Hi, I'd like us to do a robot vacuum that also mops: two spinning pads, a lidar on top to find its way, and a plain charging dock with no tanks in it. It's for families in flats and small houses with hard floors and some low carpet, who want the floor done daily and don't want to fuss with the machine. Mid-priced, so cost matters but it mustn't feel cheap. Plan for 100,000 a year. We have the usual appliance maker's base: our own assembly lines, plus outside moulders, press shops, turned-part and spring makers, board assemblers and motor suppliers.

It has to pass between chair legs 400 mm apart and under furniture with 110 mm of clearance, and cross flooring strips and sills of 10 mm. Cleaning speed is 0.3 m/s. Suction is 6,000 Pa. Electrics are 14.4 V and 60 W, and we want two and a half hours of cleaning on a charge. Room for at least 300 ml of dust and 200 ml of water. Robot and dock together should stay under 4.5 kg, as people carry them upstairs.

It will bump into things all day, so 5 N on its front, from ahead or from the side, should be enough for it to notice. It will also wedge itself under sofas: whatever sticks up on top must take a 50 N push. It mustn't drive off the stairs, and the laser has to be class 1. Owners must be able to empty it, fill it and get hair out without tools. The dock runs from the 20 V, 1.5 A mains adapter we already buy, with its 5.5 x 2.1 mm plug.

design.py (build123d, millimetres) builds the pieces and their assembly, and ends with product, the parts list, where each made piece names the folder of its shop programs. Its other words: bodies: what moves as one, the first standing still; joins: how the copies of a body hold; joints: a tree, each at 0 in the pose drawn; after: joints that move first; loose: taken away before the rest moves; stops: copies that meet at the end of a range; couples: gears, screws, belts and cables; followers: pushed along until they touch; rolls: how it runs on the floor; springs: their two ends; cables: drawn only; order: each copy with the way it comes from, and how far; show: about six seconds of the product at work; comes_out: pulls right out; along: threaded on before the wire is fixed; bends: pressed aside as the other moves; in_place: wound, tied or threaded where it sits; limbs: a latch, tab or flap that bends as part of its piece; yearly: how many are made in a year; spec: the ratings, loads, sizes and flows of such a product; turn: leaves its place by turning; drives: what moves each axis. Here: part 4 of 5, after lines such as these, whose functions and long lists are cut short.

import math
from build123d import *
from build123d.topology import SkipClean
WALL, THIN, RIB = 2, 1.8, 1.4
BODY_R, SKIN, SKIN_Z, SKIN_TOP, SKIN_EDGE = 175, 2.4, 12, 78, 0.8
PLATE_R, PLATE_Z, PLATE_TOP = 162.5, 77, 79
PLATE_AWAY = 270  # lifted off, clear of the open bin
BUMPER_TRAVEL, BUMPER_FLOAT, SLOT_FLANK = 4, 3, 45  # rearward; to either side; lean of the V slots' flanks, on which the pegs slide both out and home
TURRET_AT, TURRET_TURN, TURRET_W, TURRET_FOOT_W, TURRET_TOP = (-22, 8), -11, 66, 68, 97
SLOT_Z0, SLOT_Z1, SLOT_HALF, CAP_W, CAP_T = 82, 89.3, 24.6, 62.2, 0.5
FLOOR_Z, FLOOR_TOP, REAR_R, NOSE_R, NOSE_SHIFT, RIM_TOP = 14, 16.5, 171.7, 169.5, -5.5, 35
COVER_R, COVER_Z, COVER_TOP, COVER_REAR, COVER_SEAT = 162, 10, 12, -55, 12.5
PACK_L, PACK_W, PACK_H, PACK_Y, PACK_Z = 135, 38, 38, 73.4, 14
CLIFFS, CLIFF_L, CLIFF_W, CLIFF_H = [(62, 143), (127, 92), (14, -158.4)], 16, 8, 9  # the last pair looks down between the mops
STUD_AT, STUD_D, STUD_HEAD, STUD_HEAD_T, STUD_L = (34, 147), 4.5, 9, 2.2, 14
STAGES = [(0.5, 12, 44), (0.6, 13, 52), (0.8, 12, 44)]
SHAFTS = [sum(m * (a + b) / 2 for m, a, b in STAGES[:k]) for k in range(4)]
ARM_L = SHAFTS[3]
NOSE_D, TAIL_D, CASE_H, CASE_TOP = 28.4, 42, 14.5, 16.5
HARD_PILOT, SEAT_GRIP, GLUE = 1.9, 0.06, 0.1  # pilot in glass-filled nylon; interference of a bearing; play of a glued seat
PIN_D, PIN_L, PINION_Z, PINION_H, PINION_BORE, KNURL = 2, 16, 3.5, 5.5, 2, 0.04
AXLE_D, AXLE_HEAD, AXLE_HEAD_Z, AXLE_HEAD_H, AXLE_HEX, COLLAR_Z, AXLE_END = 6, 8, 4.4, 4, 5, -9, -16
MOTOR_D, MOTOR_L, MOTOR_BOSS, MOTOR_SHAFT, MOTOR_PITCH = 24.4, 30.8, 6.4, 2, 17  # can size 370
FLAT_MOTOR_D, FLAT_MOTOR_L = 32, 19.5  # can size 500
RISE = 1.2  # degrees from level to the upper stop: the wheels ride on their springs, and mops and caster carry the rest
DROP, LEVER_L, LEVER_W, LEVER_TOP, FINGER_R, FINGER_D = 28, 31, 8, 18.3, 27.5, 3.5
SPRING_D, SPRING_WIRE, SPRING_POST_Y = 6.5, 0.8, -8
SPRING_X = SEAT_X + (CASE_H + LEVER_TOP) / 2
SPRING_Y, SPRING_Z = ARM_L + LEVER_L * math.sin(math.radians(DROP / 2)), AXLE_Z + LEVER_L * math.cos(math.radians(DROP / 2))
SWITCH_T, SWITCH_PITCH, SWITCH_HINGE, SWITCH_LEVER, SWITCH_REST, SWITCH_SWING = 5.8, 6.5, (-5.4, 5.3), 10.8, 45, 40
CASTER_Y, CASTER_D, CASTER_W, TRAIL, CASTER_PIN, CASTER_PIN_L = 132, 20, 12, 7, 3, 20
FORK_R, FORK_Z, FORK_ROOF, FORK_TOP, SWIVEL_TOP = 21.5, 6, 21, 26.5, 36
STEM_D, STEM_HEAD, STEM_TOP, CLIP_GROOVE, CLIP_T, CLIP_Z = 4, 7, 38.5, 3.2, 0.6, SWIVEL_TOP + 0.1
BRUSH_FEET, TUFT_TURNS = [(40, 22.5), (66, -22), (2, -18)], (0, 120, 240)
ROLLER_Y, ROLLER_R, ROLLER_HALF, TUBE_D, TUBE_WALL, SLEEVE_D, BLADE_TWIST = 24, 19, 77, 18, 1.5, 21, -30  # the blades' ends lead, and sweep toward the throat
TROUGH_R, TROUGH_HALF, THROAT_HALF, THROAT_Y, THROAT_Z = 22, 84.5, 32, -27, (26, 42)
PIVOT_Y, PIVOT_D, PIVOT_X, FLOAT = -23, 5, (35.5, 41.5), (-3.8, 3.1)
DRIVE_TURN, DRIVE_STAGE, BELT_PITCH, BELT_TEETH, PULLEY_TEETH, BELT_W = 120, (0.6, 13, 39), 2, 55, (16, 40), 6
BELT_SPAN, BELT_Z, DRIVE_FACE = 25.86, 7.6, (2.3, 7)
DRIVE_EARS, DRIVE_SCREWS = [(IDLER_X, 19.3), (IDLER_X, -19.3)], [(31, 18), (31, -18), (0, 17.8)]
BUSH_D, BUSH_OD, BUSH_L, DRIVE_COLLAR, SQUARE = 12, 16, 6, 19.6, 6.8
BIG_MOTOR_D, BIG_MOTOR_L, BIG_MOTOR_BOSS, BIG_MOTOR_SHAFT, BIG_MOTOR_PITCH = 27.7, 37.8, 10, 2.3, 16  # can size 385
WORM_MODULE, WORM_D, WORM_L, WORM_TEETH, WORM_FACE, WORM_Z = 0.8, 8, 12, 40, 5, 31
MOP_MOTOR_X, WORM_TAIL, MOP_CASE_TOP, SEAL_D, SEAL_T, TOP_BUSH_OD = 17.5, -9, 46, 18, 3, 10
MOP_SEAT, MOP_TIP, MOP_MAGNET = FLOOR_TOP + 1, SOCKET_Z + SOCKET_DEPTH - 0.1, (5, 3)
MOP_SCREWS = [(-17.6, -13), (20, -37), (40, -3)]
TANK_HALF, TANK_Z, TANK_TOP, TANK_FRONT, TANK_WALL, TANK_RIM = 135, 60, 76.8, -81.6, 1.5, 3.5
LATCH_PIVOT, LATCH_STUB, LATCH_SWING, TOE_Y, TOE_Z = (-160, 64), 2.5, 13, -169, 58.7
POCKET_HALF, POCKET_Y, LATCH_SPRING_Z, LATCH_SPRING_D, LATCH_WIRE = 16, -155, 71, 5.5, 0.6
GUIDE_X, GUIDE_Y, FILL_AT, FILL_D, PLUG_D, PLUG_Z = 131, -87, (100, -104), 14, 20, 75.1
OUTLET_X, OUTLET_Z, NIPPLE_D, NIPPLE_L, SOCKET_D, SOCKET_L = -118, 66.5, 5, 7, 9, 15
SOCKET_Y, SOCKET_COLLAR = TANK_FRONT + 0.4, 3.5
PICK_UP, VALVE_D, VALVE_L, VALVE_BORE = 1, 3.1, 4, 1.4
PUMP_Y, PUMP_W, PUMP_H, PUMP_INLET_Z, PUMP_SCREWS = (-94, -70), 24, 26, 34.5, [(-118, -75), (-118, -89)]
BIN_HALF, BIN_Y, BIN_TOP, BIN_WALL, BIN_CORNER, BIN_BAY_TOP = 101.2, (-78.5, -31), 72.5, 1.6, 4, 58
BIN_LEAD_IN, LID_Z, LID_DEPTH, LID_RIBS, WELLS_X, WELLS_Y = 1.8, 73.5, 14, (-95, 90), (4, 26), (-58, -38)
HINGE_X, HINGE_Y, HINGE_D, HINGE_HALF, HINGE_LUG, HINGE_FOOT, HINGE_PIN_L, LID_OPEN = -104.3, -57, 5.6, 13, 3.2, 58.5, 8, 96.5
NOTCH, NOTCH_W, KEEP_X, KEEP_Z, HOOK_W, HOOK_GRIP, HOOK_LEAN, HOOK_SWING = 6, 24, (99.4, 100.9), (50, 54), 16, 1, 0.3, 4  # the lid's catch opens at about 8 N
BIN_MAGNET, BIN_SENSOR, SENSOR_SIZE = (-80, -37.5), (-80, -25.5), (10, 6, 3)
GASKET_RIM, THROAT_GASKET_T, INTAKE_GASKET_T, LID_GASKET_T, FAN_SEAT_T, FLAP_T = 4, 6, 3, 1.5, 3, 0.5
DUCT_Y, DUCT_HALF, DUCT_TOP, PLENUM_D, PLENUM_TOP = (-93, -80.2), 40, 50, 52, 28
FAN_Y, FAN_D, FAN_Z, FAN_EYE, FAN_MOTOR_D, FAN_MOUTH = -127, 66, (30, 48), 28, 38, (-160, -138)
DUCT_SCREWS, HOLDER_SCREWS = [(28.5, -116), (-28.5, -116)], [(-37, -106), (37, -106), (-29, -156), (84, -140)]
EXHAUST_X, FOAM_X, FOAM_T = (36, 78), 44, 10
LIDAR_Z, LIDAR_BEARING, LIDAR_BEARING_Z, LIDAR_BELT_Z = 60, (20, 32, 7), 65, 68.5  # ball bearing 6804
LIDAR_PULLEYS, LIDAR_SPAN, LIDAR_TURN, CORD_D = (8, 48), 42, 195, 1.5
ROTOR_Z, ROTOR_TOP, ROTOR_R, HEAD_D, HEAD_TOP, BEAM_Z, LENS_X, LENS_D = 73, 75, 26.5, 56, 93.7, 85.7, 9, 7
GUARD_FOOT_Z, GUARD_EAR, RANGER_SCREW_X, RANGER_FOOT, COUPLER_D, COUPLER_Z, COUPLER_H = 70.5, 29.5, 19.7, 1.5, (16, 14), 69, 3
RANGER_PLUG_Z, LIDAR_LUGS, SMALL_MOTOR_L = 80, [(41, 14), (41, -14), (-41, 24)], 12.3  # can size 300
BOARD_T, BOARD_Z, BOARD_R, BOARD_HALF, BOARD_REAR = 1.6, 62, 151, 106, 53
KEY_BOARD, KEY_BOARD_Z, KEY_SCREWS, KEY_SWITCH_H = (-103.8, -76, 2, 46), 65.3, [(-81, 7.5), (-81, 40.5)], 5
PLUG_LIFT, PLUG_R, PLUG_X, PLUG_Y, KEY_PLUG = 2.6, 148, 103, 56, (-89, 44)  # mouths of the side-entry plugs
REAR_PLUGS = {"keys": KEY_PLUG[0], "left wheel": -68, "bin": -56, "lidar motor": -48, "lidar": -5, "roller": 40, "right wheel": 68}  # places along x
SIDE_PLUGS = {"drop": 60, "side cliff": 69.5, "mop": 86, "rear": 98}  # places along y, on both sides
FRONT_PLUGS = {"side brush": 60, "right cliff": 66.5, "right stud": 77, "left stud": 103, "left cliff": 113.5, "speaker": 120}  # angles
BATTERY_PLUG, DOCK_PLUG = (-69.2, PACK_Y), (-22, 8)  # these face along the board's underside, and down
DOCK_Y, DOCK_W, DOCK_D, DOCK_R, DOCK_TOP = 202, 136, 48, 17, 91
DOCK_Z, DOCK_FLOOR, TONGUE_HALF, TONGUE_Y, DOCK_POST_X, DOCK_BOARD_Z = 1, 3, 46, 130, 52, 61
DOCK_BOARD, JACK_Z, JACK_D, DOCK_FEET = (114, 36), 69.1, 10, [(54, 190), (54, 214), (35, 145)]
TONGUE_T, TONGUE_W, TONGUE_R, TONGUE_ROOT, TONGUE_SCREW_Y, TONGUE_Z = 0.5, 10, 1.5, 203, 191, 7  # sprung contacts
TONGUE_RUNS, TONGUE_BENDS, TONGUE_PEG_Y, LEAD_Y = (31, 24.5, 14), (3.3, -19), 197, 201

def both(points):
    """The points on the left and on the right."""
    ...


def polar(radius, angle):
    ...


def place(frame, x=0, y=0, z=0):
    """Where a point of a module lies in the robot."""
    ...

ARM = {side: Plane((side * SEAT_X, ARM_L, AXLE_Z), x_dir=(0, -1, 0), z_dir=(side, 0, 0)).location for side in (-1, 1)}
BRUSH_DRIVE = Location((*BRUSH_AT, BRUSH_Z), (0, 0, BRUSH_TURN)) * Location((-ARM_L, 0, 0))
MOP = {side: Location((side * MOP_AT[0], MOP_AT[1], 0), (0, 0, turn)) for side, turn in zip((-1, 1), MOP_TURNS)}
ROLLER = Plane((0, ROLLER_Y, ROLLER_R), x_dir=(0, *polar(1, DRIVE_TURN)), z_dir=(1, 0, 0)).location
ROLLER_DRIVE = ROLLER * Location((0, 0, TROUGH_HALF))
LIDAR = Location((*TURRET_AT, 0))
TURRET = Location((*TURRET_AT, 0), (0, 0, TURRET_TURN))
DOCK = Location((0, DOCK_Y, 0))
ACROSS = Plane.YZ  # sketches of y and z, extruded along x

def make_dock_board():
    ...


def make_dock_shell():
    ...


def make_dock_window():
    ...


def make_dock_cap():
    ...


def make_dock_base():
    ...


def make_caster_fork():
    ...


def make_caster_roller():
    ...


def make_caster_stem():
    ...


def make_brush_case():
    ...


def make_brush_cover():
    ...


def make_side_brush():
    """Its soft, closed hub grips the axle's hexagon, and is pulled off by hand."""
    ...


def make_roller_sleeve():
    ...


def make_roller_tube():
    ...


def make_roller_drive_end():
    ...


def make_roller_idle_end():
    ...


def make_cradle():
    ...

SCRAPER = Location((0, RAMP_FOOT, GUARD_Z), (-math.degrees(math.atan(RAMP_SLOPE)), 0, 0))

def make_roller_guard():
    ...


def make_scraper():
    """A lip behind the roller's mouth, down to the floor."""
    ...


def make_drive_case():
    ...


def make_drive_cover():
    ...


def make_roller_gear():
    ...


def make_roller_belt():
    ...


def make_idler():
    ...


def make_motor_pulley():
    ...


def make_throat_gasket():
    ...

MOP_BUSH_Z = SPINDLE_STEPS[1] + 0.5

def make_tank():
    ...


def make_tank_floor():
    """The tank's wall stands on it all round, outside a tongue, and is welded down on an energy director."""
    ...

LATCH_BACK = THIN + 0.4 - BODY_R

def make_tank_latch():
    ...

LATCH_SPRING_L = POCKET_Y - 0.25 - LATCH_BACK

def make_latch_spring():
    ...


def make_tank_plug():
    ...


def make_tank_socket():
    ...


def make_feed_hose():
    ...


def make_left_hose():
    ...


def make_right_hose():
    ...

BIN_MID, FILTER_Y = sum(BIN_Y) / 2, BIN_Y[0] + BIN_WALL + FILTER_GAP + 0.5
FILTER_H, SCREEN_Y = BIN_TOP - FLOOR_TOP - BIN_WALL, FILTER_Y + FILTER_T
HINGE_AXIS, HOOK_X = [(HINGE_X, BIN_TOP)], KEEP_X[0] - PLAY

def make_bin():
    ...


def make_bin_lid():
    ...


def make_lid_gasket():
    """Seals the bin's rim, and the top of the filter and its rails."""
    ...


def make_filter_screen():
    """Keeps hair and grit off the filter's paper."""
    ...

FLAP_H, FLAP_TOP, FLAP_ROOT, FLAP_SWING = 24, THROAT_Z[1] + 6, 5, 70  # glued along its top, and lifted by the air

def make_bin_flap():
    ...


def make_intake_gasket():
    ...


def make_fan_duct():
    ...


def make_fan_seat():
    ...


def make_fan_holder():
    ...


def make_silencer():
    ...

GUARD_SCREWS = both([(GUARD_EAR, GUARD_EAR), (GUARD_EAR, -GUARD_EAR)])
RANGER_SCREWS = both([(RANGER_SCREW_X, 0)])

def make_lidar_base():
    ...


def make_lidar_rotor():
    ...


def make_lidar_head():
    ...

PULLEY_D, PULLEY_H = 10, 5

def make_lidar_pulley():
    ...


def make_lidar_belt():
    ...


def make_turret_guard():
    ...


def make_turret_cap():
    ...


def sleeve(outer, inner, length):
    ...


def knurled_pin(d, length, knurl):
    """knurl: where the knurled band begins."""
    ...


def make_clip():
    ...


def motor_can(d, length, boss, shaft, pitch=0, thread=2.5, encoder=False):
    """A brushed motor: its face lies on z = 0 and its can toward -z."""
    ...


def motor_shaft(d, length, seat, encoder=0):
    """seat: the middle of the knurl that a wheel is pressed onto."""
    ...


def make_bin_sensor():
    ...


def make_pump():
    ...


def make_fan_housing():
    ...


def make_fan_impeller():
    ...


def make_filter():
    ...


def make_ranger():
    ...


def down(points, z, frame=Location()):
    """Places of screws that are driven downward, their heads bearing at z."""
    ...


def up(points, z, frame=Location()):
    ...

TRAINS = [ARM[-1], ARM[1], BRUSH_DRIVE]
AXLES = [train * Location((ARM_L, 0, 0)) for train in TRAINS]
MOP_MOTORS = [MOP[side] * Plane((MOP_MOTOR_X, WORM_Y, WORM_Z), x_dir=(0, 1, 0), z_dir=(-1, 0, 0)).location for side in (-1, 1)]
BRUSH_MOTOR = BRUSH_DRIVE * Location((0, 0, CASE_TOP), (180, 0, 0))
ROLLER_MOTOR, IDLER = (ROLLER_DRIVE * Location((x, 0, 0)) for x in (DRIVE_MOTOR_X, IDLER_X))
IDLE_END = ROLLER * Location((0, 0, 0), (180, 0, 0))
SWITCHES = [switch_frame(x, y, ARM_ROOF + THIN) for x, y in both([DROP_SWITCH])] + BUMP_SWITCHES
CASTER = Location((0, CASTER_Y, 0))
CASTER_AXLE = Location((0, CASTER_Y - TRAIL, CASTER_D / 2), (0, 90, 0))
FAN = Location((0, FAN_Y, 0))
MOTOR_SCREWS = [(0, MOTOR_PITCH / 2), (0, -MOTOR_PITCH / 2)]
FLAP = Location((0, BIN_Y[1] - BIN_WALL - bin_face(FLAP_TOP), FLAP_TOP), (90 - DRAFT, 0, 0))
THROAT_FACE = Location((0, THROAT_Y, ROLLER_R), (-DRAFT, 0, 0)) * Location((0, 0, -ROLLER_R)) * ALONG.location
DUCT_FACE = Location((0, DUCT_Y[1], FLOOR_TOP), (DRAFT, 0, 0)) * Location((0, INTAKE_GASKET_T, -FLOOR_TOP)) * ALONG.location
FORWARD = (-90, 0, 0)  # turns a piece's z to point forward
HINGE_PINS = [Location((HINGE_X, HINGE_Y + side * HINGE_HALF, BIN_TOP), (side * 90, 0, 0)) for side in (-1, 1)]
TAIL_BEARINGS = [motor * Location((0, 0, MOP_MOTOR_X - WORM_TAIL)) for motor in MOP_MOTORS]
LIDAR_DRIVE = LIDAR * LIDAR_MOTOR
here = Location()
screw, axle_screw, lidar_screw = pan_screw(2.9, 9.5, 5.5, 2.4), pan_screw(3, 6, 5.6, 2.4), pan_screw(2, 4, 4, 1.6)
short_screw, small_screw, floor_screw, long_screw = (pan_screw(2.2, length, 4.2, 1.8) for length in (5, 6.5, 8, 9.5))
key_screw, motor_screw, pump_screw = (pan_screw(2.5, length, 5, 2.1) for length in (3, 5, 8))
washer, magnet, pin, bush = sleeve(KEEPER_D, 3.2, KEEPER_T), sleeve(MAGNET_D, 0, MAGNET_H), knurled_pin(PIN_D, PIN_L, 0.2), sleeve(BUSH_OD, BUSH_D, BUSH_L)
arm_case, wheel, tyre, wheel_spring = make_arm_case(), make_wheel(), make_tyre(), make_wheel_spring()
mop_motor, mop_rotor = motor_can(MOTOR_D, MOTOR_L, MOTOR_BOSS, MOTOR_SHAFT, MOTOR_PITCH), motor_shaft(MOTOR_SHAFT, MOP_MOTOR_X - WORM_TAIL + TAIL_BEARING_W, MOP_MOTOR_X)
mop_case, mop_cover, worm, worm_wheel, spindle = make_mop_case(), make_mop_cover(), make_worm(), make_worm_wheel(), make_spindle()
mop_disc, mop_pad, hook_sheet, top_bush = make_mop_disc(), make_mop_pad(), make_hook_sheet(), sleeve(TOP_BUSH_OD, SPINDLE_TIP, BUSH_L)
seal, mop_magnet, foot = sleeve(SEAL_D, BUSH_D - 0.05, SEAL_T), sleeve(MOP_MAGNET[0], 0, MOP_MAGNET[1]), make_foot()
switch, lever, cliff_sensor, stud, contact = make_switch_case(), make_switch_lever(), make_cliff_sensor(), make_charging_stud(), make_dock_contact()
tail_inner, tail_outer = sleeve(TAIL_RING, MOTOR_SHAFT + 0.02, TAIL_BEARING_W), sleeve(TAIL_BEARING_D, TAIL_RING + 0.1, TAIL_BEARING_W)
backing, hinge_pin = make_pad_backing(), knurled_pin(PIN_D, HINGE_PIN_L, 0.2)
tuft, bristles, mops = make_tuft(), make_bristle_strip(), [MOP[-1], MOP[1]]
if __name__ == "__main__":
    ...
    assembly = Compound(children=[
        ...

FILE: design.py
        *[Location(at, FORWARD) * wheel_spring for at in both([(SPRING_X, SPRING_POST_Y + LEVER_W / 2, SPRING_Z)])],  # Wheel spring
        CASTER * make_caster_fork(),  # Caster fork-1
        CASTER * make_caster_stem(),  # Caster stem-1
        CASTER * Location((0, 0, CLIP_Z)) * make_clip(),  # Caster clip-1
        CASTER_AXLE * make_caster_roller(),  # Caster roller-1
        CASTER_AXLE * Location((0, 0, -CASTER_PIN_L / 2)) * knurled_pin(CASTER_PIN, CASTER_PIN_L, CASTER_PIN_L - WALL),  # Caster pin-1
        BRUSH_DRIVE * make_brush_case(),  # Brush case-1
        BRUSH_DRIVE * make_brush_cover(),  # Brush cover-1
        *[at * small_screw for at in down(BRUSH_FEET, WALL, BRUSH_DRIVE)],  # Brush case screw
        BRUSH_MOTOR * motor_can(FLAT_MOTOR_D, FLAT_MOTOR_L, MOTOR_BOSS, MOTOR_SHAFT, MOTOR_PITCH),  # Brush motor-1
        BRUSH_MOTOR * motor_shaft(MOTOR_SHAFT, CASE_TOP - PINION_Z, CASE_TOP - PINION_Z - PINION_H / 2),  # Brush motor rotor-1
        AXLES[2] * make_side_brush(),  # Side brush-1
        *[AXLES[2] * Rot(0, 0, turn) * tuft for turn in TUFT_TURNS],  # Bristle tuft
        here * make_cradle(),  # Cradle-1
        here * make_roller_guard(),  # Roller guard-1
        SCRAPER * make_scraper(),  # Scraper-1
        THROAT_FACE * make_throat_gasket(),  # Throat gasket-1
        ROLLER * make_roller_tube(),  # Roller tube-1
        ROLLER * make_roller_sleeve(),  # Roller sleeve-1
        *[ROLLER * Rot(0, 0, turn + 60) * bristles for turn in TUFT_TURNS],  # Bristle strip
        ROLLER * make_roller_drive_end(),  # Roller drive end-1
        IDLE_END * make_roller_idle_end(),  # Roller idle end-1
        ROLLER_DRIVE * make_drive_case(),  # Drive case-1
        ROLLER_DRIVE * make_drive_cover(),  # Drive cover-1
        *[at * long_screw for at in down(DRIVE_EARS, WALL, ROLLER_DRIVE)],  # Drive case screw
        *[at * long_screw for at in down(DRIVE_SCREWS, CASE_TOP, ROLLER_DRIVE)],  # Drive cover screw
        ROLLER_DRIVE * Rot(0, 0, 180) * make_roller_gear(),  # Roller gear-1
        IDLER * make_idler(),  # Idler-1
        IDLER * make_roller_belt(),  # Roller belt-1
        ROLLER_MOTOR * make_motor_pulley(),  # Motor pulley-1
        ROLLER_MOTOR * motor_can(BIG_MOTOR_D, BIG_MOTOR_L, BIG_MOTOR_BOSS, BIG_MOTOR_SHAFT, BIG_MOTOR_PITCH),  # Roller motor-1
        ROLLER_MOTOR * motor_shaft(BIG_MOTOR_SHAFT, CASE_H - 0.5, BELT_Z + BELT_W / 2),  # Roller motor rotor-1
        *[at * bush for at in [mop * Location((0, 0, MOP_SEAT)) for mop in mops] + [ROLLER_DRIVE * Location((0, 0, WALL - BUSH_L))]],  # Bush
        *[mop * mop_case for mop in mops],  # Mop case
        *[mop * mop_cover for mop in mops],  # Mop cover
        *[at * long_screw for mop in mops for at in down(MOP_SCREWS, WORM_Z + WALL, mop)],  # Mop cover screw
        *[at * floor_screw for mop in mops for at in up(MOP_SCREWS, FLOOR_Z, mop)],  # Mop case screw
        *[at * mop_motor for at in MOP_MOTORS],  # Mop motor
        *[at * key_screw for motor in MOP_MOTORS for at in down(MOTOR_SCREWS[1:], 0, motor)],  # Mop motor screw
        *[at * mop_rotor for at in MOP_MOTORS],  # Mop motor rotor
        *[at * Location((0, 0, MOP_MOTOR_X)) * worm for at in MOP_MOTORS],  # Worm
        *[at * tail_inner for at in TAIL_BEARINGS],  # Worm bearing inner ring
        *[at * tail_outer for at in TAIL_BEARINGS],  # Worm bearing outer ring
        *[mop * worm_wheel for mop in mops],  # Worm wheel
        *[mop * spindle for mop in mops],  # Spindle
        *[mop * Location((0, 0, MOP_BUSH_Z)) * top_bush for mop in mops],  # Top bush
        *[mop * Location((0, 0, FLOOR_TOP - SEAL_T)) * seal for mop in mops],  # Shaft seal
        *[mop * mop_disc for mop in mops],  # Mop disc
        *[mop * Location((0, 0, MOP_TIP - MOP_MAGNET[1])) * mop_magnet for mop in mops],  # Mop magnet
        *[mop * hook_sheet for mop in mops],  # Hook sheet
        *[mop * backing for mop in mops],  # Pad backing
        *[mop * mop_pad for mop in mops],  # Mop pad
        here * make_tank(),  # Tank-1
        here * make_tank_floor(),  # Tank floor-1
        here * make_tank_latch(),  # Tank latch-1
        Location((0, LATCH_BACK, LATCH_SPRING_Z), FORWARD) * make_latch_spring(),  # Latch spring-1
        Location((*FILL_AT, PLUG_Z)) * make_tank_plug(),  # Tank plug-1
        Location((OUTLET_X, SOCKET_Y, OUTLET_Z), FORWARD) * make_tank_socket(),  # Tank socket-1
        Location((OUTLET_X, TANK_FRONT + NIPPLE_L - VALVE_L, OUTLET_Z), FORWARD) * sleeve(VALVE_D, VALVE_BORE, VALVE_L),  # Outlet valve-1
        here * make_pump(),  # Pump-1
        *[at * pump_screw for at in up(PUMP_SCREWS, FLOOR_Z)],  # Pump screw
        here * make_feed_hose(),  # Feed hose-1
        here * make_left_hose(),  # Left hose-1
        here * make_right_hose(),  # Right hose-1
        here * make_bin(),  # Bin-1
        here * make_bin_lid(),  # Bin lid-1
        *[at * hinge_pin for at in HINGE_PINS],  # Hinge pin
        Location((*BIN_MAGNET, FLOOR_TOP + GLUE)) * magnet,  # Bin magnet-1
        Location((*BIN_SENSOR, FLOOR_TOP)) * make_bin_sensor(),  # Bin sensor-1
        Location((0, SCREEN_Y, BIN_TOP - FILTER_H / 2), FORWARD) * make_filter_screen(),  # Filter screen-1
        Location((0, 0, LID_Z)) * make_lid_gasket(),  # Lid gasket-1
        FLAP * make_bin_flap(),  # Bin flap-1
        Location((0, FILTER_Y, FLOOR_TOP + BIN_WALL)) * make_filter(),  # Filter-1
        here * make_fan_duct(),  # Fan duct-1
        *[at * floor_screw for at in up(DUCT_SCREWS, FLOOR_Z)],  # Duct screw
        DUCT_FACE * make_intake_gasket(),  # Intake gasket-1
        FAN * Location((0, 0, PLENUM_TOP)) * make_fan_seat(),  # Fan seat-1
        FAN * make_fan_housing(),  # Fan housing-1
        FAN * make_fan_impeller(),  # Fan impeller-1
        here * make_fan_holder(),  # Fan holder-1
        *[at * screw for at in down(HOLDER_SCREWS, FAN_Z[1] + WALL)],  # Holder screw
        Location((FOAM_X, 0, 0)) * ACROSS.location * make_silencer(),  # Silencer-1
        LIDAR * make_lidar_base(),  # Lidar base-1
        *[at * screw for at in up(LIDAR_LUGS, LIDAR_Z, LIDAR)],  # Lidar screw
        LIDAR * Location((0, 0, LIDAR_BEARING_Z)) * sleeve(23.8, LIDAR_BEARING[0], LIDAR_BEARING[2]),  # Lidar bearing inner ring-1
        LIDAR * Location((0, 0, LIDAR_BEARING_Z)) * sleeve(LIDAR_BEARING[1], 23.9, LIDAR_BEARING[2]),  # Lidar bearing outer ring-1
        LIDAR * Location((0, 0, COUPLER_Z)) * sleeve(COUPLER_D[0], 4, COUPLER_H),  # Coupler stator-1
        LIDAR * Location((0, 0, ROTOR_Z)) * sleeve(COUPLER_D[1], 4, ROTOR_TOP - ROTOR_Z),  # Coupler rotor-1
        LIDAR * make_lidar_rotor(),  # Lidar rotor-1
        LIDAR * make_ranger(),  # Ranger-1
        *[at * small_screw for at in down(RANGER_SCREWS, ROTOR_TOP + RANGER_FOOT, LIDAR)],  # Ranger screw
        LIDAR * make_lidar_head(),  # Lidar head-1
        LIDAR_DRIVE * motor_can(MOTOR_D, SMALL_MOTOR_L, 6, MOTOR_SHAFT, MOTOR_PITCH, 2),  # Lidar motor-1
        LIDAR_DRIVE * motor_shaft(MOTOR_SHAFT, LIDAR_BELT_Z - LIDAR_Z + PULLEY_H / 2, LIDAR_BELT_Z - LIDAR_Z),  # Lidar motor rotor-1
        *[at * lidar_screw for at in down(MOTOR_SCREWS, WALL, LIDAR_DRIVE)],  # Lidar motor screw
        LIDAR_DRIVE * Location((0, 0, LIDAR_BELT_Z - LIDAR_Z)) * make_lidar_pulley(),  # Lidar pulley-1
        LIDAR * Location((0, 0, LIDAR_BELT_Z), (0, 0, LIDAR_TURN)) * make_lidar_belt(),  # Lidar belt-1
        TURRET * make_turret_guard(),  # Turret guard-1
        *[at * small_screw for at in down(GUARD_SCREWS, GUARD_FOOT_Z + THIN, LIDAR)],  # Guard screw
        TURRET * Location((0, 0, TURRET_TOP - CAP_T)) * make_turret_cap(),  # Turret cap-1
        DOCK * make_dock_base(),  # Dock base-1
        DOCK * make_dock_shell(),  # Dock shell-1
        DOCK * make_dock_window(),  # Dock window-1
        DOCK * make_dock_cap(),  # Dock cap-1
        DOCK * Location((0, 0, DOCK_BOARD_Z)) * make_dock_board(),  # Dock board-1
        *[at * screw for at in up(both([(DOCK_POST_X, 0)]), DOCK_BOARD_Z - WALL, DOCK)],  # Dock screw
        *[Location(at, (0, 0, -90)) * contact for at in both([(STUD_AT[0], TONGUE_ROOT, TONGUE_Z)])],  # Dock contact
        *[at * short_screw for at in down(both([(STUD_AT[0], TONGUE_SCREW_Y)]), TONGUE_Z + TONGUE_T)],  # Contact screw
        *[at * foot for at in down(both(DOCK_FEET), DOCK_Z)],  # Dock foot
    ])


# The product
BLACK, GLOSS, GREY, WHITE = "#1d1d1f plastic", "#242427 gloss plastic", "#55575b plastic", "#ece9e0 plastic"
SMOKED, RUBBER = "#19191b gloss plastic", "black rubber"
X, Y, Z = [1, 0, 0], [0, 1, 0], [0, 0, 1]
LEFT, REAR, BELOW = [-1, 0, 0], [0, -1, 0], [0, 0, -1]


def copies(name, first, last=None):
    return [f"{name}-{number}" for number in range(first, (last or first) + 1)]


def each(number, *names):
    """The copy with this number of each piece."""
    return [f"{name}-{number}" for name in names]


def share(name, number, count):
    """The copies that fall to one of several like modules."""
    return copies(name, (number - 1) * count + 1, number * count)


def made(material, finish, *names, **more):
    return {name: {"folder": name.lower().replace(" ", "_"), "material": material, "finish": finish, **more} for name in names}


def bought(what, *names, **more):
    return {name: {"bought": what, **more} for name in names}


def tapped(d, pitch, points, start, end):
    return [{"male": False, "d": d, "pitch": pitch, "from": [x, y, start], "to": [x, y, end]} for x, y in points]


def motor(name, what, grams, pitch=0, thread=(2.5, 0.45)):
    holes = {"threads": tapped(*thread, [(0, pitch / 2), (0, -pitch / 2)], 0, -3.6)} if pitch else {}
    return {**bought(what, name, material="steel", finish="zinc steel", grams=grams, **holes),
            **bought(what, name + " rotor", material="steel", finish="steel")}


def direction(frame, z=1):
    return [round(b - a, 6) for a, b in zip(place(frame), place(frame, z=z))]


def hinge(name, on, frame, **more):
    """A hinge about a frame's z; it moves the body of the same name."""
    return {"name": name, "type": "hinge", "on": on, "moves": name, "at": list(place(frame)), "axis": direction(frame), **more}


def put(names, way=Z, travel=60, **more):
    return {"put": [names] if isinstance(names, str) else names, "from": way, "travel": travel, **more}


def group(name, first, *steps):
    return {"group": name, "steps": [{"put": [first] if isinstance(first, str) else first}, *steps]}


RUN = 300
ARMS = [(1, "left", -1), (2, "right", 1)]
SPUR_TRAINS = [(1, "left wheel", "left arm", "Wheel motor"), (2, "right wheel", "right arm", "Wheel motor"), (3, "side brush", "frame", "Brush motor")]
ROLLER_PIECES = each(1, "Roller tube", "Roller sleeve", "Roller drive end", "Roller idle end", "Roller gear") + copies("Bristle strip", 1, 3) + ["Bearing inner ring-7"]
DOCK_PIECES = (each(1, "Dock base", "Dock shell", "Dock window", "Dock cap", "Dock board") + copies("Dock screw", 1, 2)
               + copies("Dock contact", 1, 2) + copies("Contact screw", 1, 2) + copies("Dock foot", 1, 2 * len(DOCK_FEET)))


def train_bodies(n, name, _, drive):
    hub = each(n, "Wheel", "Tyre", "Axle washer", "Axle screw") if n < 3 else ["Side brush-1"] + copies("Bristle tuft", 1, 3)
    return {name: each(n, "Axle", "Output gear") + share("Bearing inner ring", n, 2) + hub,
            name + " second gear": [f"Second gear-{n}"], name + " first gear": [f"First gear-{n}"],
            name + " rotor": [f"{drive} rotor-{n if n < 3 else 1}", f"Pinion-{n}"]}


def train_names(name):
    return [name + " rotor", name + " first gear", name + " second gear", name]


def train_joints(n, name, on, _):
    return [hinge(joint, on, TRAINS[n - 1] * Location((x, 0, 0)) * Rot(180 * (n == 2), 0, 0)) for joint, x in zip(train_names(name), SHAFTS)]


def train_couples(n, name, *_):
    joints, gears = train_names(name), each(n, "Pinion", "First gear", "Second gear", "Output gear")
    return [{"follows": joints[k], "drive": joints[k + 1], "ratio": -STAGES[k][2] / STAGES[k][1], "between": gears[k:k + 2]} for k in (2, 1, 0)]


def train_joins(n, _, __, drive):
    case = f"Arm case-{n}" if n < 3 else "Brush case-1"
    return ([[copy, case, "press"] for copy in share("Gear pin", n, 2) + share("Bearing outer ring", n, 2)]
            + [[f"Pinion-{n}", f"{drive} rotor-{n if n < 3 else 1}", "press"], [f"Output gear-{n}", f"Axle-{n}", "press"]])


def gear_steps(n, top, under):
    rings = [each(k, "Bearing inner ring", "Bearing outer ring") for k in (2 * n - 1, 2 * n)]
    return [put(rings[0], under), put(rings[1], top), put(share("Gear pin", n, 2), top), put(f"Output gear-{n}", top), put(f"Axle-{n}", top),
            put(f"First gear-{n}", top), put(f"Second gear-{n}", top)]


def hub_steps(n, hub, under):
    return [put(hub, under), put(f"Axle washer-{n}", under), put(f"Axle screw-{n}", under)]


def arm_groups(n, name, side):
    out, inward = [side, 0, 0], [-side, 0, 0]
    return [group(f"{name} motor", each(n, "Wheel motor", "Wheel motor rotor")), group(f"{name} wheel", f"Wheel-{n}", put(f"Tyre-{n}", inward)),
            group(f"{name} arm", f"Arm case-{n}", put(f"@{name} motor", inward), put(share("Motor screw", n, 2), out), put(f"Pinion-{n}", out),
                  *gear_steps(n, out, inward), put(f"{name.title()} arm cover-1", out), put(share("Case screw", n, 3), out), *hub_steps(n, f"@{name} wheel", inward))]


def mop_groups(n, name, side):
    return [group(f"{name} worm", each(n, "Mop motor", "Mop motor rotor"), *[put(copy, direction(MOP_MOTORS[n - 1])) for copy in each(n, "Mop motor screw", "Worm")],
                  put(each(n, "Worm bearing inner ring", "Worm bearing outer ring"), direction(MOP_MOTORS[n - 1]))),
            group(f"{name} spindle", f"Spindle-{n}", put(f"Worm wheel-{n}")),
            group(f"{name} mop cover", f"Mop cover-{n}", put(f"Top bush-{n}", BELOW)),
            group(f"{name} mop drive", f"Mop case-{n}", put(f"Bush-{n}"), put(f"Shaft seal-{n}", BELOW), put(f"@{name} worm"),
                  put(f"@{name} spindle", lead=math.pi * WORM_D * WORM_TEETH, at=list(place(MOP[side]))), put(f"@{name} mop cover"), put(share("Mop cover screw", n, 3))),
            group(f"{name} pad", f"Mop pad-{n}", put(f"Pad backing-{n}")),
            group(f"{name} mop", f"Mop disc-{n}", put(f"Mop magnet-{n}"), put(f"Hook sheet-{n}", BELOW), put(f"@{name} pad", BELOW))]


def lead(d, colour, *points, bodies=("frame", "frame")):
    """A cable through points; its last point is on the second body."""
    return {"d": d, "finish": f"{colour} rubber", "through": [[bodies[k == len(points) - 1], list(point)] for k, point in enumerate(points)]}


def twin(d, colour, *points, **more):
    points, shifts = [Vector(point) for point in points], []
    for before, after in zip(points[:1] + points, points[1:] + points[-1:]):
        way = (after - before).normalized()
        shifts.append((shifts[-1] - way * shifts[-1].dot(way) if shifts else way.cross(Vector(Z))).normalized())
    return [lead(d, core, *([round(v, 2) for v in point + shift * side * d] for point, shift in zip(points, shifts)), **more) for core, side in ((colour, 0.55), ("black", -0.55))]


LEAD_Z, CHANNEL_Z = BOARD_Z + BOARD_T + PLUG_LIFT, 70.5


def from_rear(name):
    return [(REAR_PLUGS[name], y, LEAD_Z) for y in (PLUG_Y, PLUG_Y - 4)]


def from_side(name, side):
    return [(side * x, SIDE_PLUGS[name], LEAD_Z) for x in (PLUG_X, PLUG_X + 6)]


def from_front(name):
    """Out of the plug, and over the board's edge until it points down."""
    return [(*polar(PLUG_R + out, FRONT_PLUGS[name]), LEAD_Z - drop) for out, drop in ((0, 0), (2, 0.1), (6.2, 2.2), (8, 7))]


def over_hood(name, side, x):
    """From a side plug to the rear, over the wheel arm's hood."""
    y = SIDE_PLUGS[name]
    return from_side(name, side) + [(side * (x - 10), y - 4, 68), (side * (x - 1), y - 20, CHANNEL_Z), (side * x, 50, CHANNEL_Z), (side * x, 0, CHANNEL_Z), (side * x, -36, CHANNEL_Z - 2)]


def on(side, *points):
    return [(side * x, y, z) for x, y, z in points]


product = {
    "name": "Robot vacuum with lidar, two spinning mops and charging dock",
    "yearly": 100000,
    "pieces": {
        **made("PC-ABS", BLACK, "Chassis", "Bottom cover", "Top frame", "Rear shell", "Bumper", "Bumper strip", "Left hood", "Right hood", "Lidar base", "Turret guard"),
        **made("ABS", BLACK, "Cradle", "Mop disc", "Fan duct", "Fan holder", "Dock base", "Dock shell", "Lidar rotor", "Tank latch"),
        **made("ABS", GLOSS, "Top plate", "Dock cap"),
        **made("PC", SMOKED, "Bumper window", "Dock window", "Tank", "Tank floor"),
        **made("PC", "#3a3a3d plastic", "Button cap"),
        **made("PC", "#f4511e plastic", "Lidar head"),
        **made("PC", "clear", "Bin", "Bin lid"),

        **made("ABS", GREY, "Roller guard", "Roller tube", "Roller drive end", "Roller idle end"),
        **made("PA6-GF30", BLACK, "Arm case", "Left arm cover", "Right arm cover", "Brush case", "Brush cover", "Drive case", "Drive cover", "Mop case", "Mop cover"),
        **made("PA6", BLACK, "Wheel", "Caster fork"),
        **made("PA6", WHITE, "Second gear", "Roller gear"),
        **made("acetal (POM)", WHITE, "First gear", "Output gear", "Idler", "Motor pulley", "Worm wheel", "Caster roller"),
        **made("TPU", RUBBER, "Tyre", "Side brush"),
        **made("TPU", "#e8641e plastic", "Roller sleeve"),
        **made("silicone", "grey rubber", "Tank plug", "Tank socket"),
        **made("TPE", "clear", "Keypad"),
        **made("foam", "#2a2a2a foam", "Throat gasket", "Intake gasket", "Lid gasket", "Fan seat", "Silencer", "Battery pad"),
        **made("PP", WHITE, "Filter screen"),
        **made("rubber EPDM", RUBBER, "Bin flap", "Scraper"),
        **made("fabric", "#d9d9db fabric", "Mop pad"),  # polyester microfibre
        **made("fabric", "#1d1d1f fabric", "Pad backing"),  # nylon loop, sewn on
        **bought("self-adhesive hook tape, ring 127 x 69", "Hook sheet", material="fabric", finish="#1d1d1f fabric", grams=4),
        **made("brass C360", "brass", "Pinion", "Worm", "Lidar pulley"),
        **made("brass C260", "nickel", "Charging stud"),
        **made("cold-heading steel C10C", "nickel", "Caster stem"),
        **made("stainless steel 430", "stainless steel", "Spindle"),
        **made("bolt steel 23MnB4", "blackened steel", "Axle", threads=tapped(3, 0.5, [(0, 0)], AXLE_END, AXLE_END + 8)),
        **made("stainless spring steel 301", "stainless steel", "Bumper leaf spring", flexible=True),
        **made("phosphor bronze", "nickel", "Dock contact", flexible=True),
        **made("spring steel", "steel", "Wheel spring"),
        **made("stainless steel 304", "stainless steel", "Latch spring"),
        **made("aluminium 5052-H32", "#3c3c40 anodised aluminium", "Turret cap"),
        **made("FR4", "green", "Main board", "Key board", "Dock board"),
        **bought("TAPPING 2.9x9.5", "Cover screw", "Frame screw", "Shell screw", "Board screw", "Hood screw", "Holder screw", "Lidar screw", "Dock screw"),
        **bought("TAPPING 2.2x9.5", "Case screw", "Drive case screw", "Drive cover screw", "Mop cover screw"),
        **bought("TAPPING 2.2x8", "Mop case screw", "Duct screw"),
        **bought("TAPPING 2.2x6.5", "Leaf screw", "Key board screw", "Brush case screw", "Ranger screw", "Guard screw"),
        **bought("TAPPING 2.2x5", "Contact screw"),
        **bought("ISO7045 M3x6 with locking patch", "Axle screw"),
        **bought("ISO7045 M2.5x8 with locking patch", "Pump screw"),
        **bought("ISO7045 M2.5x5 with locking patch", "Motor screw"),
        **bought("ISO7045 M2.5x3 with locking patch", "Mop motor screw"),
        **bought("ISO7045 M2x4 with locking patch", "Lidar motor screw"),
        **bought("ISO7089 M3", "Keeper", "Axle washer"),
        **bought("knurled pin 2 x 16, hardened", "Gear pin", material="steel", finish="steel", grams=0.4),
        **bought("knurled pin 2 x 8, stainless", "Hinge pin", material="stainless steel", finish="stainless steel", grams=0.2),
        **bought("knurled pin 3 x 20, hardened", "Caster pin", material="steel", finish="steel", grams=1.1),
        **bought("DIN6799 3.2", "Caster clip"),
        **bought("MAGNET 6x3", "Lid magnet", "Bin magnet"),
        **bought("MAGNET 5x3", "Mop magnet"),
        **bought("BEARING 686", "Bearing inner ring", "Bearing outer ring"),
        **bought("ball bearing 692ZZ, 2 x 6 x 3", "Worm bearing inner ring", "Worm bearing outer ring", material="steel", finish="steel"),
        **bought("BEARING 6804", "Lidar bearing inner ring", "Lidar bearing outer ring"),
        **bought("FOOT 10x1", "Dock foot"),
        **bought("sintered bronze bush 12 x 16 x 6", "Bush", material="sintered bronze", finish="bronze", grams=3.6),
        **bought("sintered bronze bush 6 x 10 x 6", "Top bush", material="sintered bronze", finish="bronze", grams=2),
        **bought("rotary shaft seal 12 x 18 x 3, NBR", "Shaft seal", material="rubber NBR", finish=RUBBER, grams=0.8),
        **bought("timing belt round-tooth 2 mm, 6 wide, endless, 110 long, 55 teeth", "Roller belt", material="rubber", finish=RUBBER, grams=1, flexible=True),
        **bought("round belt 1.5 mm, endless, polyurethane", "Lidar belt", material="TPU", finish=RUBBER, grams=0.4, flexible=True),  # 6 % shorter when it is off its pulleys
        **bought("silicone hose 2.5 x 5", "Feed hose", "Left hose", "Right hose", material="silicone", finish="white rubber", flexible=True),
        **bought("duckbill valve 3 mm, silicone, opens at 2 kPa", "Outlet valve", material="silicone", finish="white rubber", grams=0.1),
        **bought("nylon bristle tuft 3 mm", "Bristle tuft", material="PA6", finish=BLACK, grams=0.3, flexible=True),
        **bought("nylon bristle strip", "Bristle strip", material="PA6", finish=GREY, grams=1.5, flexible=True),
        **motor("Wheel motor", "brushed motor 370, 12 V 4 W, 6000 rpm, knurled shaft, with Hall encoder", 56, MOTOR_PITCH),
        **motor("Mop motor", "brushed motor 370, 12 V 6 W, 7000 rpm, long knurled shaft", 52, MOTOR_PITCH),
        **motor("Brush motor", "brushed motor 500, 12 V 1.5 W, 7000 rpm, knurled shaft", 45, MOTOR_PITCH),
        **motor("Roller motor", "brushed motor 385, 14.4 V 12 W, 9200 rpm, knurled shaft", 82, BIG_MOTOR_PITCH),
        **motor("Lidar motor", "brushed motor 300, 5 V 0.4 W, 2000 rpm, knurled shaft", 21, MOTOR_PITCH, (2, 0.4)),
        **bought("brushless blower motor 14.4 V 35 W, 6000 Pa, with driver", "Fan housing", material="PBT-GF30", finish=BLACK, grams=123),
        **bought("brushless blower motor 14.4 V 35 W, 6000 Pa, with driver", "Fan impeller", material="PBT-GF30", finish=WHITE, grams=12),
        **bought("peristaltic pump 5 V 1 W, two channels", "Pump", material="ABS", finish=WHITE, grams=32, threads=tapped(2.5, 0.45, PUMP_SCREWS, FLOOR_TOP, FLOOR_TOP + 6)),
        **bought("lithium-ion battery pack 14.4 V 5200 mAh with protection and thermistor", "Battery", material="PVC", finish="#2f6fb5 plastic", grams=400),
        **bought("detector switch with long-travel lever, 13 x 6, 0.1 A, right-angle pins", "Switch", material="PBT-GF30", finish=BLACK, grams=0.6),
        **bought("detector switch with long-travel lever, 13 x 6, 0.1 A, right-angle pins", "Switch lever", material="stainless steel", finish="stainless steel", grams=0.1),
        **bought("infrared cliff sensor 3.3 V", "Cliff sensor", material="PC", finish=SMOKED, grams=2),
        **bought("Hall sensor 3.3 V, potted, switches at 2 mT of either pole", "Bin sensor", material="PBT-GF30", finish=BLACK, grams=0.5),
        **bought("speaker 28 mm 8 ohm 1 W", "Speaker", material="steel", finish="zinc steel", grams=7),
        **bought("laser triangulation ranging module 5 V 1 W, class 1", "Ranger", material="PC", finish=BLACK, grams=18),
        **bought("rotary coupler, inductive power 5 V and optical data, with index pulse", "Coupler stator", "Coupler rotor", material="ferrite", finish="dark grey", grams=2),
        **bought("pleated HEPA filter 100 x 54 x 9", "Filter", material="paper", finish="white paper", grams=14),
    },
    "bodies": {
        "frame": ["Chassis-1"],
        **{f"{name} arm": each(n, "Arm case", "Wheel motor") + [f"{name.title()} arm cover-1"] + share("Motor screw", n, 2) + share("Case screw", n, 3)
           + share("Gear pin", n, 2) + share("Bearing outer ring", n, 2) for n, name, _ in ARMS},
        **{body: names for train in SPUR_TRAINS for body, names in train_bodies(*train).items()},
        **{f"{name} mop": each(n, "Spindle", "Worm wheel", "Mop disc", "Mop magnet", "Hook sheet", "Pad backing", "Mop pad") for n, name, _ in ARMS},
        **{f"{name} mop rotor": each(n, "Mop motor rotor", "Worm", "Worm bearing inner ring") for n, name, _ in ARMS},
        **{f"{name} drop switch": [f"Switch lever-{n}"] for n, name, _ in ARMS},
        **{f"{name} bump switch": [f"Switch lever-{n + 2}"] for n, name, _ in ARMS},
        "caster": each(1, "Caster fork", "Caster stem", "Caster clip", "Caster pin"),
        "caster roller": ["Caster roller-1"],
        "cradle": each(1, "Cradle", "Roller guard", "Scraper", "Throat gasket", "Drive case", "Drive cover", "Roller motor", "Roller belt") + copies("Drive case screw", 1, 2)
        + copies("Drive cover screw", 1, 3) + copies("Motor screw", 7, 8) + ["Bush-3", "Gear pin-7", "Bearing outer ring-7"],
        "roller": ROLLER_PIECES,
        "idler": ["Idler-1"],
        "roller rotor": each(1, "Roller motor rotor", "Motor pulley"),
        "lidar": each(1, "Lidar rotor", "Lidar head", "Ranger", "Coupler rotor", "Lidar bearing outer ring") + copies("Ranger screw", 1, 2),
        "lidar rotor": each(1, "Lidar motor rotor", "Lidar pulley"),
        "fan": ["Fan impeller-1"],
        "bumper": each(1, "Bumper", "Bumper window", "Bumper strip"),
        "top plate": ["Top plate-1"] + copies("Keeper", 1, 4),
        "bin": each(1, "Bin", "Bin flap", "Filter", "Filter screen", "Bin magnet"),
        "bin lid": each(1, "Bin lid", "Lid gasket") + copies("Hinge pin", 1, 2),
        "tank": each(1, "Tank", "Tank floor", "Tank plug", "Outlet valve", "Latch spring"),
        "latch": ["Tank latch-1"],
        "dock": DOCK_PIECES,
    },
    "joins": [
        *[join for train in SPUR_TRAINS for join in train_joins(*train)],
        *[join for n, _, _ in ARMS for join in (
            [f"Tyre-{n}", f"Wheel-{n}", "overmould"], [f"Worm-{n}", f"Mop motor rotor-{n}", "press"], [f"Worm wheel-{n}", f"Spindle-{n}", "press"],
            [f"Bush-{n}", f"Mop case-{n}", "press"], [f"Shaft seal-{n}", f"Mop case-{n}", "press"], [f"Top bush-{n}", f"Mop cover-{n}", "press"],
            [f"Mop magnet-{n}", f"Mop disc-{n}", "glue"], [f"Mop magnet-{n}", f"Spindle-{n}", "magnet"], [f"Hook sheet-{n}", f"Mop disc-{n}", "glue"],
            [f"Pad backing-{n}", f"Mop pad-{n}", "sew"], [f"Mop pad-{n}", f"Mop disc-{n}", "press"],  # the hub centres the pad; the backing's loops in the hook sheet drive it
            [f"Worm bearing inner ring-{n}", f"Mop motor rotor-{n}", "glue"], [f"Hinge pin-{n}", "Bin lid-1", "press"],
            [f"Charging stud-{n}", "Chassis-1", "glue"], [f"Switch-{n + 2}", "Main board-1", "solder"])],
        ["Switch-1", "Left hood-1", "glue"], ["Switch-2", "Right hood-1", "glue"],
        *[[copy, "Chassis-1", "glue"] for copy in copies("Cliff sensor", 1, 6)],
        *[[copy, "Top frame-1", "glue"] for copy in copies("Lid magnet", 1, 4)],
        *[[copy, "Top plate-1", "glue"] for copy in copies("Keeper", 1, 4)],
        *[[copy, "Side brush-1", "glue"] for copy in copies("Bristle tuft", 1, 3)],
        *[[copy, "Roller sleeve-1", "glue"] for copy in copies("Bristle strip", 1, 3)],
        *[[copy, "Dock base-1", "glue"] for copy in copies("Dock foot", 1, 2 * len(DOCK_FEET))],
        *[[f"{a}-1", f"{b}-1", how] for how, pairs in {
            "glue": [("Button cap", "Keypad"), ("Keypad", "Top frame"), ("Speaker", "Chassis"), ("Battery pad", "Chassis"), ("Throat gasket", "Cradle"), ("Bin flap", "Bin"),
                     ("Intake gasket", "Fan duct"), ("Fan seat", "Fan duct"), ("Silencer", "Chassis"), ("Turret cap", "Turret guard"),
                     ("Roller drive end", "Roller tube"), ("Roller idle end", "Roller tube"), ("Coupler stator", "Lidar base"), ("Coupler rotor", "Lidar rotor"),
                     ("Lidar head", "Lidar rotor"), ("Lidar bearing inner ring", "Lidar base"), ("Lidar bearing outer ring", "Lidar rotor"), ("Lid gasket", "Bin lid"),
                     ("Scraper", "Roller guard"), ("Bin magnet", "Bin"), ("Bin sensor", "Chassis")],
            "weld": [("Bumper window", "Bumper"), ("Bumper strip", "Bumper"), ("Tank floor", "Tank"), ("Dock window", "Dock shell")],
            "snap": [("Roller guard", "Cradle"), ("Tank plug", "Tank")],
            "press": [("Caster stem", "Caster fork"), ("Caster pin", "Caster fork"), ("Roller sleeve", "Roller tube"),
                      ("Motor pulley", "Roller motor rotor"), ("Outlet valve", "Tank"), ("Tank socket", "Top frame"),
                      ("Feed hose", "Tank socket"), ("Feed hose", "Pump"), ("Left hose", "Pump"), ("Right hose", "Pump"), ("Left hose", "Chassis"), ("Right hose", "Chassis"),
                      ("Lidar pulley", "Lidar motor rotor")]}.items() for a, b in pairs],
        ["Bush-3", "Drive case-1", "press"], ["Gear pin-7", "Drive case-1", "press"], ["Bearing inner ring-7", "Roller idle end-1", "glue"],
        ["Side brush-1", "Axle-3", "press"],
    ],
    "joints": [
        *[{**hinge(f"{name} arm", "frame", ARM[side], range=[-RISE, DROP], lifted=True), "axis": X} for _, name, side in ARMS],
        *[joint for train in SPUR_TRAINS for joint in train_joints(*train)],
        *[hinge(f"{name} mop", "frame", MOP[side] * Location((0, 0, WORM_Z))) for _, name, side in ARMS],
        *[hinge(f"{name} mop rotor", "frame", MOP_MOTORS[n - 1]) for n, name, _ in ARMS],
        *[hinge(f"{name} {kind} switch", "frame", SWITCHES[n + skip] * Location((*SWITCH_HINGE, SWITCH_T / 2), (180, 0, 0)), range=[0, SWITCH_SWING])
          for n, name, _ in ARMS for kind, skip in (("drop", -1), ("bump", 1))],
        hinge("caster", "frame", CASTER * Location((0, 0, FORK_TOP))),
        hinge("caster roller", "caster", CASTER_AXLE),
        hinge("cradle", "frame", Location((0, PIVOT_Y, ROLLER_R), (0, 90, 0)), range=list(FLOAT), lifted=True, holds_by="load"),
        hinge("roller", "cradle", ROLLER),
        hinge("idler", "cradle", IDLER),
        hinge("roller rotor", "cradle", ROLLER_MOTOR),
        hinge("lidar", "frame", LIDAR * Location((0, 0, LIDAR_BELT_Z))),
        hinge("lidar rotor", "frame", LIDAR_DRIVE),
        hinge("fan", "frame", FAN * Location((0, 0, FAN_Z[1]))),
        {"name": "bumper", "type": "slide", "on": "frame", "moves": "bumper", "at": [0, BODY_R, RIM_TOP], "axis": REAR, "range": [0, BUMPER_TRAVEL]},  # it also floats 2.6 mm to either side and yaws
        {"name": "top plate", "type": "slide", "on": "frame", "moves": "top plate", "at": [0, 0, PLATE_Z], "axis": Z, "range": [0, PLATE_AWAY], "loose": True},  # four magnets hold it by its keepers
        {"name": "bin", "type": "slide", "on": "frame", "moves": "bin", "at": [0, sum(BIN_Y) / 2, BIN_BAY_TOP], "axis": Z, "range": [0, 62], "comes_out": True, "after": {"top plate": PLATE_AWAY}},
        hinge("bin lid", "bin", Location((HINGE_X, HINGE_Y, BIN_TOP), (90, 0, 0)), range=[0, LID_OPEN], after={"top plate": PLATE_AWAY, "bin": 62, "bin catch": HOOK_SWING}),
        {"name": "tank", "type": "slide", "on": "frame", "moves": "tank", "at": [0, POCKET_Y, TANK_Z], "axis": REAR, "range": [0, 95], "comes_out": True, "after": {"latch": LATCH_SWING}},
        hinge("latch", "tank", Location((0, *LATCH_PIVOT), (0, -90, 0)), range=[0, LATCH_SWING]),
        {"name": "dock", "type": "slide", "on": "frame", "moves": "dock", "at": [0, DOCK_Y, DOCK_FLOOR], "axis": Y, "range": [0, RUN], "loose": True},
    ],
    "stops": [
        *[{"joint": f"{name} arm", "at": at, "between": [piece, f"{name.title()} hood-1"]}
          for n, name, _ in ARMS for at, piece in ((-RISE, f"Arm case-{n}"), (DROP, f"{name.title()} arm cover-1"))],
        {"joint": "bin", "at": 0, "between": ["Bin-1", "Chassis-1"]},
        {"joint": "bin lid", "at": LID_OPEN, "between": ["Bin lid-1", "Bin-1"]},
        {"joint": "cradle", "at": FLOAT[0], "between": ["Cradle-1", "Bottom cover-1"]},
        {"joint": "cradle", "at": FLOAT[1], "between": ["Cradle-1", "Chassis-1"]},
        *[{"joint": "bumper", "at": at, "between": ["Bumper strip-1", "Bottom cover-1"]} for at in (0, BUMPER_TRAVEL)],
    ],
    "couples": [
        *[couple for train in SPUR_TRAINS for couple in train_couples(*train)],
        *[{"follows": f"{name} mop rotor", "drive": f"{name} mop", "ratio": WORM_TEETH, "between": each(n, "Worm", "Worm wheel")} for n, name, _ in ARMS],
        {"follows": "idler", "drive": "roller", "ratio": -DRIVE_STAGE[2] / DRIVE_STAGE[1], "between": ["Idler-1", "Roller gear-1"]},
        {"follows": "roller rotor", "drive": "idler", "between": ["Motor pulley-1", "Idler-1"], "belt": "Roller belt-1"},
        {"follows": "lidar rotor", "drive": "lidar", "between": ["Lidar pulley-1", "Lidar rotor-1"], "belt": "Lidar belt-1"},
    ],
    "followers": [
        *[{"joint": f"{name} drop switch", "between": [f"Switch lever-{n}", f"{name.title()} arm cover-1"], "toward": -1} for n, name, _ in ARMS],
        *[{"joint": f"{name} bump switch", "between": [f"Switch lever-{n + 2}", "Bumper-1"], "toward": -1} for n, name, _ in ARMS],
    ],
    "springs": [
        *[{"copy": f"Wheel spring-{n}", "from": ["frame", [side * SPRING_X, SPRING_POST_Y + LEVER_W / 2, SPRING_Z]],
           "to": [f"{name} arm", [side * SPRING_X, SPRING_Y - LEVER_W / 2, SPRING_Z]]} for n, name, side in ARMS],
        {"copy": "Latch spring-1", "from": ["tank", [0, LATCH_BACK + LATCH_SPRING_L, LATCH_SPRING_Z]], "to": ["latch", [0, LATCH_BACK, LATCH_SPRING_Z]]},
    ],
    "limbs": [{"name": "bin flap", "of": "Bin flap-1", "box": [[-THROAT_HALF - 1, -FLAP_H - 1, -1], [THROAT_HALF + 1, -FLAP_ROOT, 1 + FLAP_T]],
               "at": list(place(FLAP, 0, -FLAP_ROOT, FLAP_T)), "axis": LEFT, "range": [0, FLAP_SWING]},
              {"name": "bin catch", "of": "Bin lid-1", "box": [[HOOK_X - NOTCH / 2, BIN_MID - HOOK_W, KEEP_Z[0] - 6], [BIN_HALF, BIN_MID + HOOK_W, BIN_TOP]],
               "at": [HOOK_X - RIB / 2, BIN_MID, BIN_TOP], "axis": Y, "range": [0, HOOK_SWING]}],
    "bends": [["Bumper leaf spring-1", "Bumper-1"], *[each(n, "Dock contact", "Charging stud") for n in (1, 2)],
              *[[tuft, piece] for tuft in copies("Bristle tuft", 1, 3) for piece in each(1, "Dock base", "Roller sleeve", "Roller guard", "Roller drive end")]],
    # Each wheel presses the floor with 9 N; the mops carry 7 N dry and 9 N with a full tank, and the caster the rest.
    "rolls": {"along": Y, "wheels": [["left wheel", "Tyre-1"], ["right wheel", "Tyre-2"], ["caster roller", "Caster roller-1"]]},
    "drives": [
        *[{"joint": f"{name} wheel", "by": each(n, "Wheel motor", "Wheel motor rotor"), "rated": 0.2, "peak": 0.8, "speed": 660} for n, name, _ in ARMS],
        *[{"joint": f"{name} mop", "by": each(n, "Mop motor", "Mop motor rotor"), "rated": 0.16, "peak": 0.5, "speed": 1050} for n, name, _ in ARMS],
        {"joint": "side brush", "by": each(1, "Brush motor", "Brush motor rotor"), "rated": 0.04, "peak": 0.2, "speed": 780},
        {"joint": "roller", "by": each(1, "Roller motor", "Roller motor rotor"), "rated": 0.05, "peak": 0.3, "speed": 7360},
        {"joint": "lidar", "by": each(1, "Lidar motor", "Lidar motor rotor"), "rated": 0.003, "peak": 0.01, "speed": 1980},
        {"joint": "fan", "by": each(1, "Fan housing", "Fan impeller"), "rated": 0.01, "peak": 0.02, "speed": 120000},
    ],
    # Rails: VPACK 14.4 V, from the pack through the 10 A fuse F1; VBAT, behind the main switch, held to 60 W by the controller, which trims the blower, and to 9 A while motors start;
    #   VDOCK 20 V, from the adapter through the dock's switch and the studs; +5V, 2 A, by a step-down converter from VBAT or VDOCK; +3V3, 0.5 A, by a regulator.
    # The power key or the dock closes the main switch and the controller holds it; let go, it cuts the drives and all else, and the pack gives only leakage.
    # Charger: a BQ24610 on VDOCK, 1.1 A up to 16.8 V; it precharges a flat pack and minds its thermistor without the controller.
    # Wheel motors: an H-bridge each on VBAT, limited to 1.5 A and measured, with the encoder on +3V3 in the same lead.
    # Mop, roller and side-brush motors: a low-side switch each on VBAT, pulsed, with a shunt by which the controller stops a jam, and a resettable fuse.
    # Blower: VBAT on two contacts a pole, speed input and tacho, with its own driver.
    # Pump and lidar motor: a low-side switch each on +5V. Ranger: +5V through a switch, and a serial line through the rotary coupler.
    # Cliff and bin sensors, drop and bump switches, keys: inputs of the controller on +3V3. Speaker: bridge amplifier on +5V.
    "cables": [
        # The pack's leads lie along its top edges, long enough to lift it out before it is unplugged.
        *[lead(1.6, colour, *[(x, PACK_Y + side * y, z) for x, y, z in ((45, 16.4, 49.4), (40, 17.2, 50.8), (30, 17.5, 51.4), (0, 17.5, 51.4), (-30, 17.5, 51.4), (-44, 16.3, 52.4),
                                                                       (-53, 11, 56.5), (-61, 5.2, 58.4), (BATTERY_PLUG[0], 3.8, 58.6))])
          for side, colour in ((-1, "black"), (1, "red"))],
        # The thermistor's lead runs beside the black one, to the plug's middle contact.
        lead(1, "yellow", *[(x, PACK_Y - y, z) for x, y, z in ((45, 14.6, 50.7), (40, 15.3, 51.9), (30, 15.6, 52.3), (0, 15.6, 52.3), (-30, 15.6, 52.3), (-43, 14.4, 52.8),
                                                             (-52, 8.6, 56.3), (-60, 2, 58.4), (BATTERY_PLUG[0], 0, 58.6))]),
        *[core for _, name, side in ARMS for core in twin(1.2, "red", *from_rear(f"{name} wheel"), *on(side, (68, 45, 63.5), (68.5, 42, 56.5), (72, 45, 49.5), (79, 52, 45.5), (87, 56, 44.3), (94.2, ARM_L, 44.3)),
               bodies=("frame", f"{name} arm"))],
        *[core for _, _, side in ARMS for core in twin(0.9, "white", *from_side("drop", side), *on(side, (122, 58, 66.5), (130, 51, 67), (132.6, 42, 68.2), (132.6, 34, 66.7), (132.6, 32, 62.5)))],
        *[core for _, _, side in ARMS for core in twin(0.9, "grey", *from_side("side cliff", side), *on(side, (118, 70, 64), (124.5, 76, 56), (126.5, 87, 40), (*CLIFFS[1], COVER_TOP + CLIFF_H)))],
        *[core for _, name, side in ARMS for core in twin(0.9, "grey", *from_front(f"{name} cliff"), *on(side, (*CLIFFS[0], 40), (*CLIFFS[0], COVER_TOP + CLIFF_H)))],
        *[lead(1.4, colour, *from_front(f"{name} stud"), *on(side, (STUD_AT[0], 149, 40), (*STUD_AT, COVER_Z + STUD_L))) for (_, name, side), colour in zip(ARMS, ("black", "red"))],
        *twin(1.1, "red", *over_hood("mop", -1, 134), (-133, -62, 57), (-130, -88, 51), (-116, -111, 50), (-90, -122, 51), (-62, -131, 52), (-44, -141.5, 51), place(MOP[-1], 52.6, -12, 43), place(MOP[-1], 51.6, -12, WORM_Z)),
        *twin(1.1, "red", *over_hood("mop", 1, 134), (135.5, -60, 56), (136, -73, 41), (130, -81, 33), place(MOP[1], 50.8, -12, WORM_Z)),
        *twin(0.9, "blue", *over_hood("rear", -1, 138.5), (-137.5, -62, 55), (-133, -86, 46), (-122, -101, 45), (OUTLET_X, -105, 36.8)),
        # The pump's lead also carries the cores of the rear cliff sensors, which run on from the pump.
        *twin(0.9, "grey", (-115, -105, 36.6), (-111, -105, 44), (-104, -106, 50), (-90, -110, 54.5), (-70, -118, 55.3), (-50, -128, 55.3), (-32, -139, 55.3), (-22, -150, 55),
              (-19, -160, 47), (-19, -162.5, 36), (-18.4, -160.5, 26.5), (-18, -158.05, COVER_TOP + CLIFF_H)),
        *twin(0.9, "grey", (-11, -158.65, COVER_TOP + CLIFF_H), (-9, -158.8, 24.5), (0, -159, 26), (9, -158.8, 24.5), (11, -158.65, COVER_TOP + CLIFF_H)),
        *twin(1.2, "yellow", *over_hood("rear", 1, 138.5), (137.5, -62, 57), (130, -90, 52), (105, -112, 52), (60, -121, 54), (26, -126, 55.5), (14, FAN_Y, 55.1)),
        *twin(1.2, "red", *from_rear("roller"), (37, 38, 66), (32, 20, 65), (32, 6, 63.5), (37, -0.5, 63), (44.2, -1.3, 62.9), bodies=("frame", "cradle")),
        *twin(0.9, "red", *from_front("side brush"), (76, 132.5, 53.5), (70, 128, 52.5), (66, 124.5, 57.8), place(BRUSH_DRIVE, 10.9, 0, 37.5)),
        *twin(0.9, "white", *from_front("speaker"), (-81, 130, 45), (-91, 113, 30), (-96, 105, 22)),
        *twin(0.9, "white", *from_rear("bin"), (-56, 47, 62.5), (-58, 41, 55.5), (-70, 28, 53), (-79, 10, 51), (-80, -8, 48), (-80, -20, 38), (*BIN_SENSOR, FLOOR_TOP + SENSOR_SIZE[2])),
        # The leads of lidar and keys lie in loops of 150 mm, and are plugged in while the top frame is held above the board.
        *twin(0.9, "red", *from_rear("lidar motor"), (-48, 46, 63), (-47, 41, 55), (-40, 25, 52), (-31, 2, 51), (-34, -13, 51), (-43, -10, 50), (-45, 10, 50), (-55, 18, 48), (-64.5, 5.5, 46.3)),
        *twin(1.1, "grey", *from_rear("lidar"), (-5, 46.5, 62.5), (-4, 41, 56), (2, 25, 54), (8, 0, 54), (4, -17, 54), (-10, -20, 54), (-20, -8, 54), (-22, 7, 55), (-22, 13, 62), (-22, 13, COUPLER_Z)),
        *[lead(0.9, colour, *(place(LIDAR, x, 5, z) for z in (ROTOR_TOP, RANGER_PLUG_Z)), bodies=("lidar", "lidar")) for x, colour in ((-1, "black"), (1, "grey"))],
        *twin(1.1, "grey", *from_rear("keys"), (-92, 49.5, 61), (-96, 42, 55), (-98, 20, 54), (-98, -8, 54), (-92, -16, 54), (-86, -8, 56), (-84, 20, 58), (-83, 42, 59.5),
              (-83, 49, 64), (-85.5, 50, 69.5), (KEY_PLUG[0], 47, 70), (*KEY_PLUG, KEY_BOARD_Z + BOARD_T + PLUG_LIFT)),
        # The contacts' leads are 140 mm long, and are plugged in while the dock's board is held above its tower.
        *[lead(1.4, colour, place(DOCK, DOCK_PLUG[0] + side, DOCK_PLUG[1], DOCK_BOARD_Z - 6), *loop, *on(side, (30, LEAD_Y, 16), (STUD_AT[0], LEAD_Y, TONGUE_Z + TONGUE_T)), bodies=("dock", "dock"))
          for side, colour, loop in ((-1, "black", [(-22, 208, 42), (-5, 203, 35), (18, 196, 33), (22, 192, 25), (0, 192, 21)]),
                                     (1, "red", [(-18, 211, 46), (5, 213, 43), (32, 214, 40), (36, 212, 31), (12, 208, 26), (10, 204, 19)]))],
    ],
    "order": [
        *[step for arm in ARMS for step in arm_groups(*arm) + mop_groups(*arm)],
        group("caster", "Caster fork-1", put("Caster stem-1", BELOW), put("Caster roller-1", BELOW), put("Caster pin-1", X)),
        group("brush motor", "Brush cover-1", put(each(1, "Brush motor", "Brush motor rotor")), put(share("Motor screw", 3, 2), BELOW), put("Pinion-3", BELOW)),
        group("brush drive", "Brush case-1", *gear_steps(3, Z, BELOW), put("@brush motor"), put(share("Case screw", 3, 3))),
        group("side brush", "Side brush-1", put(copies("Bristle tuft", 1, 3), BELOW)),
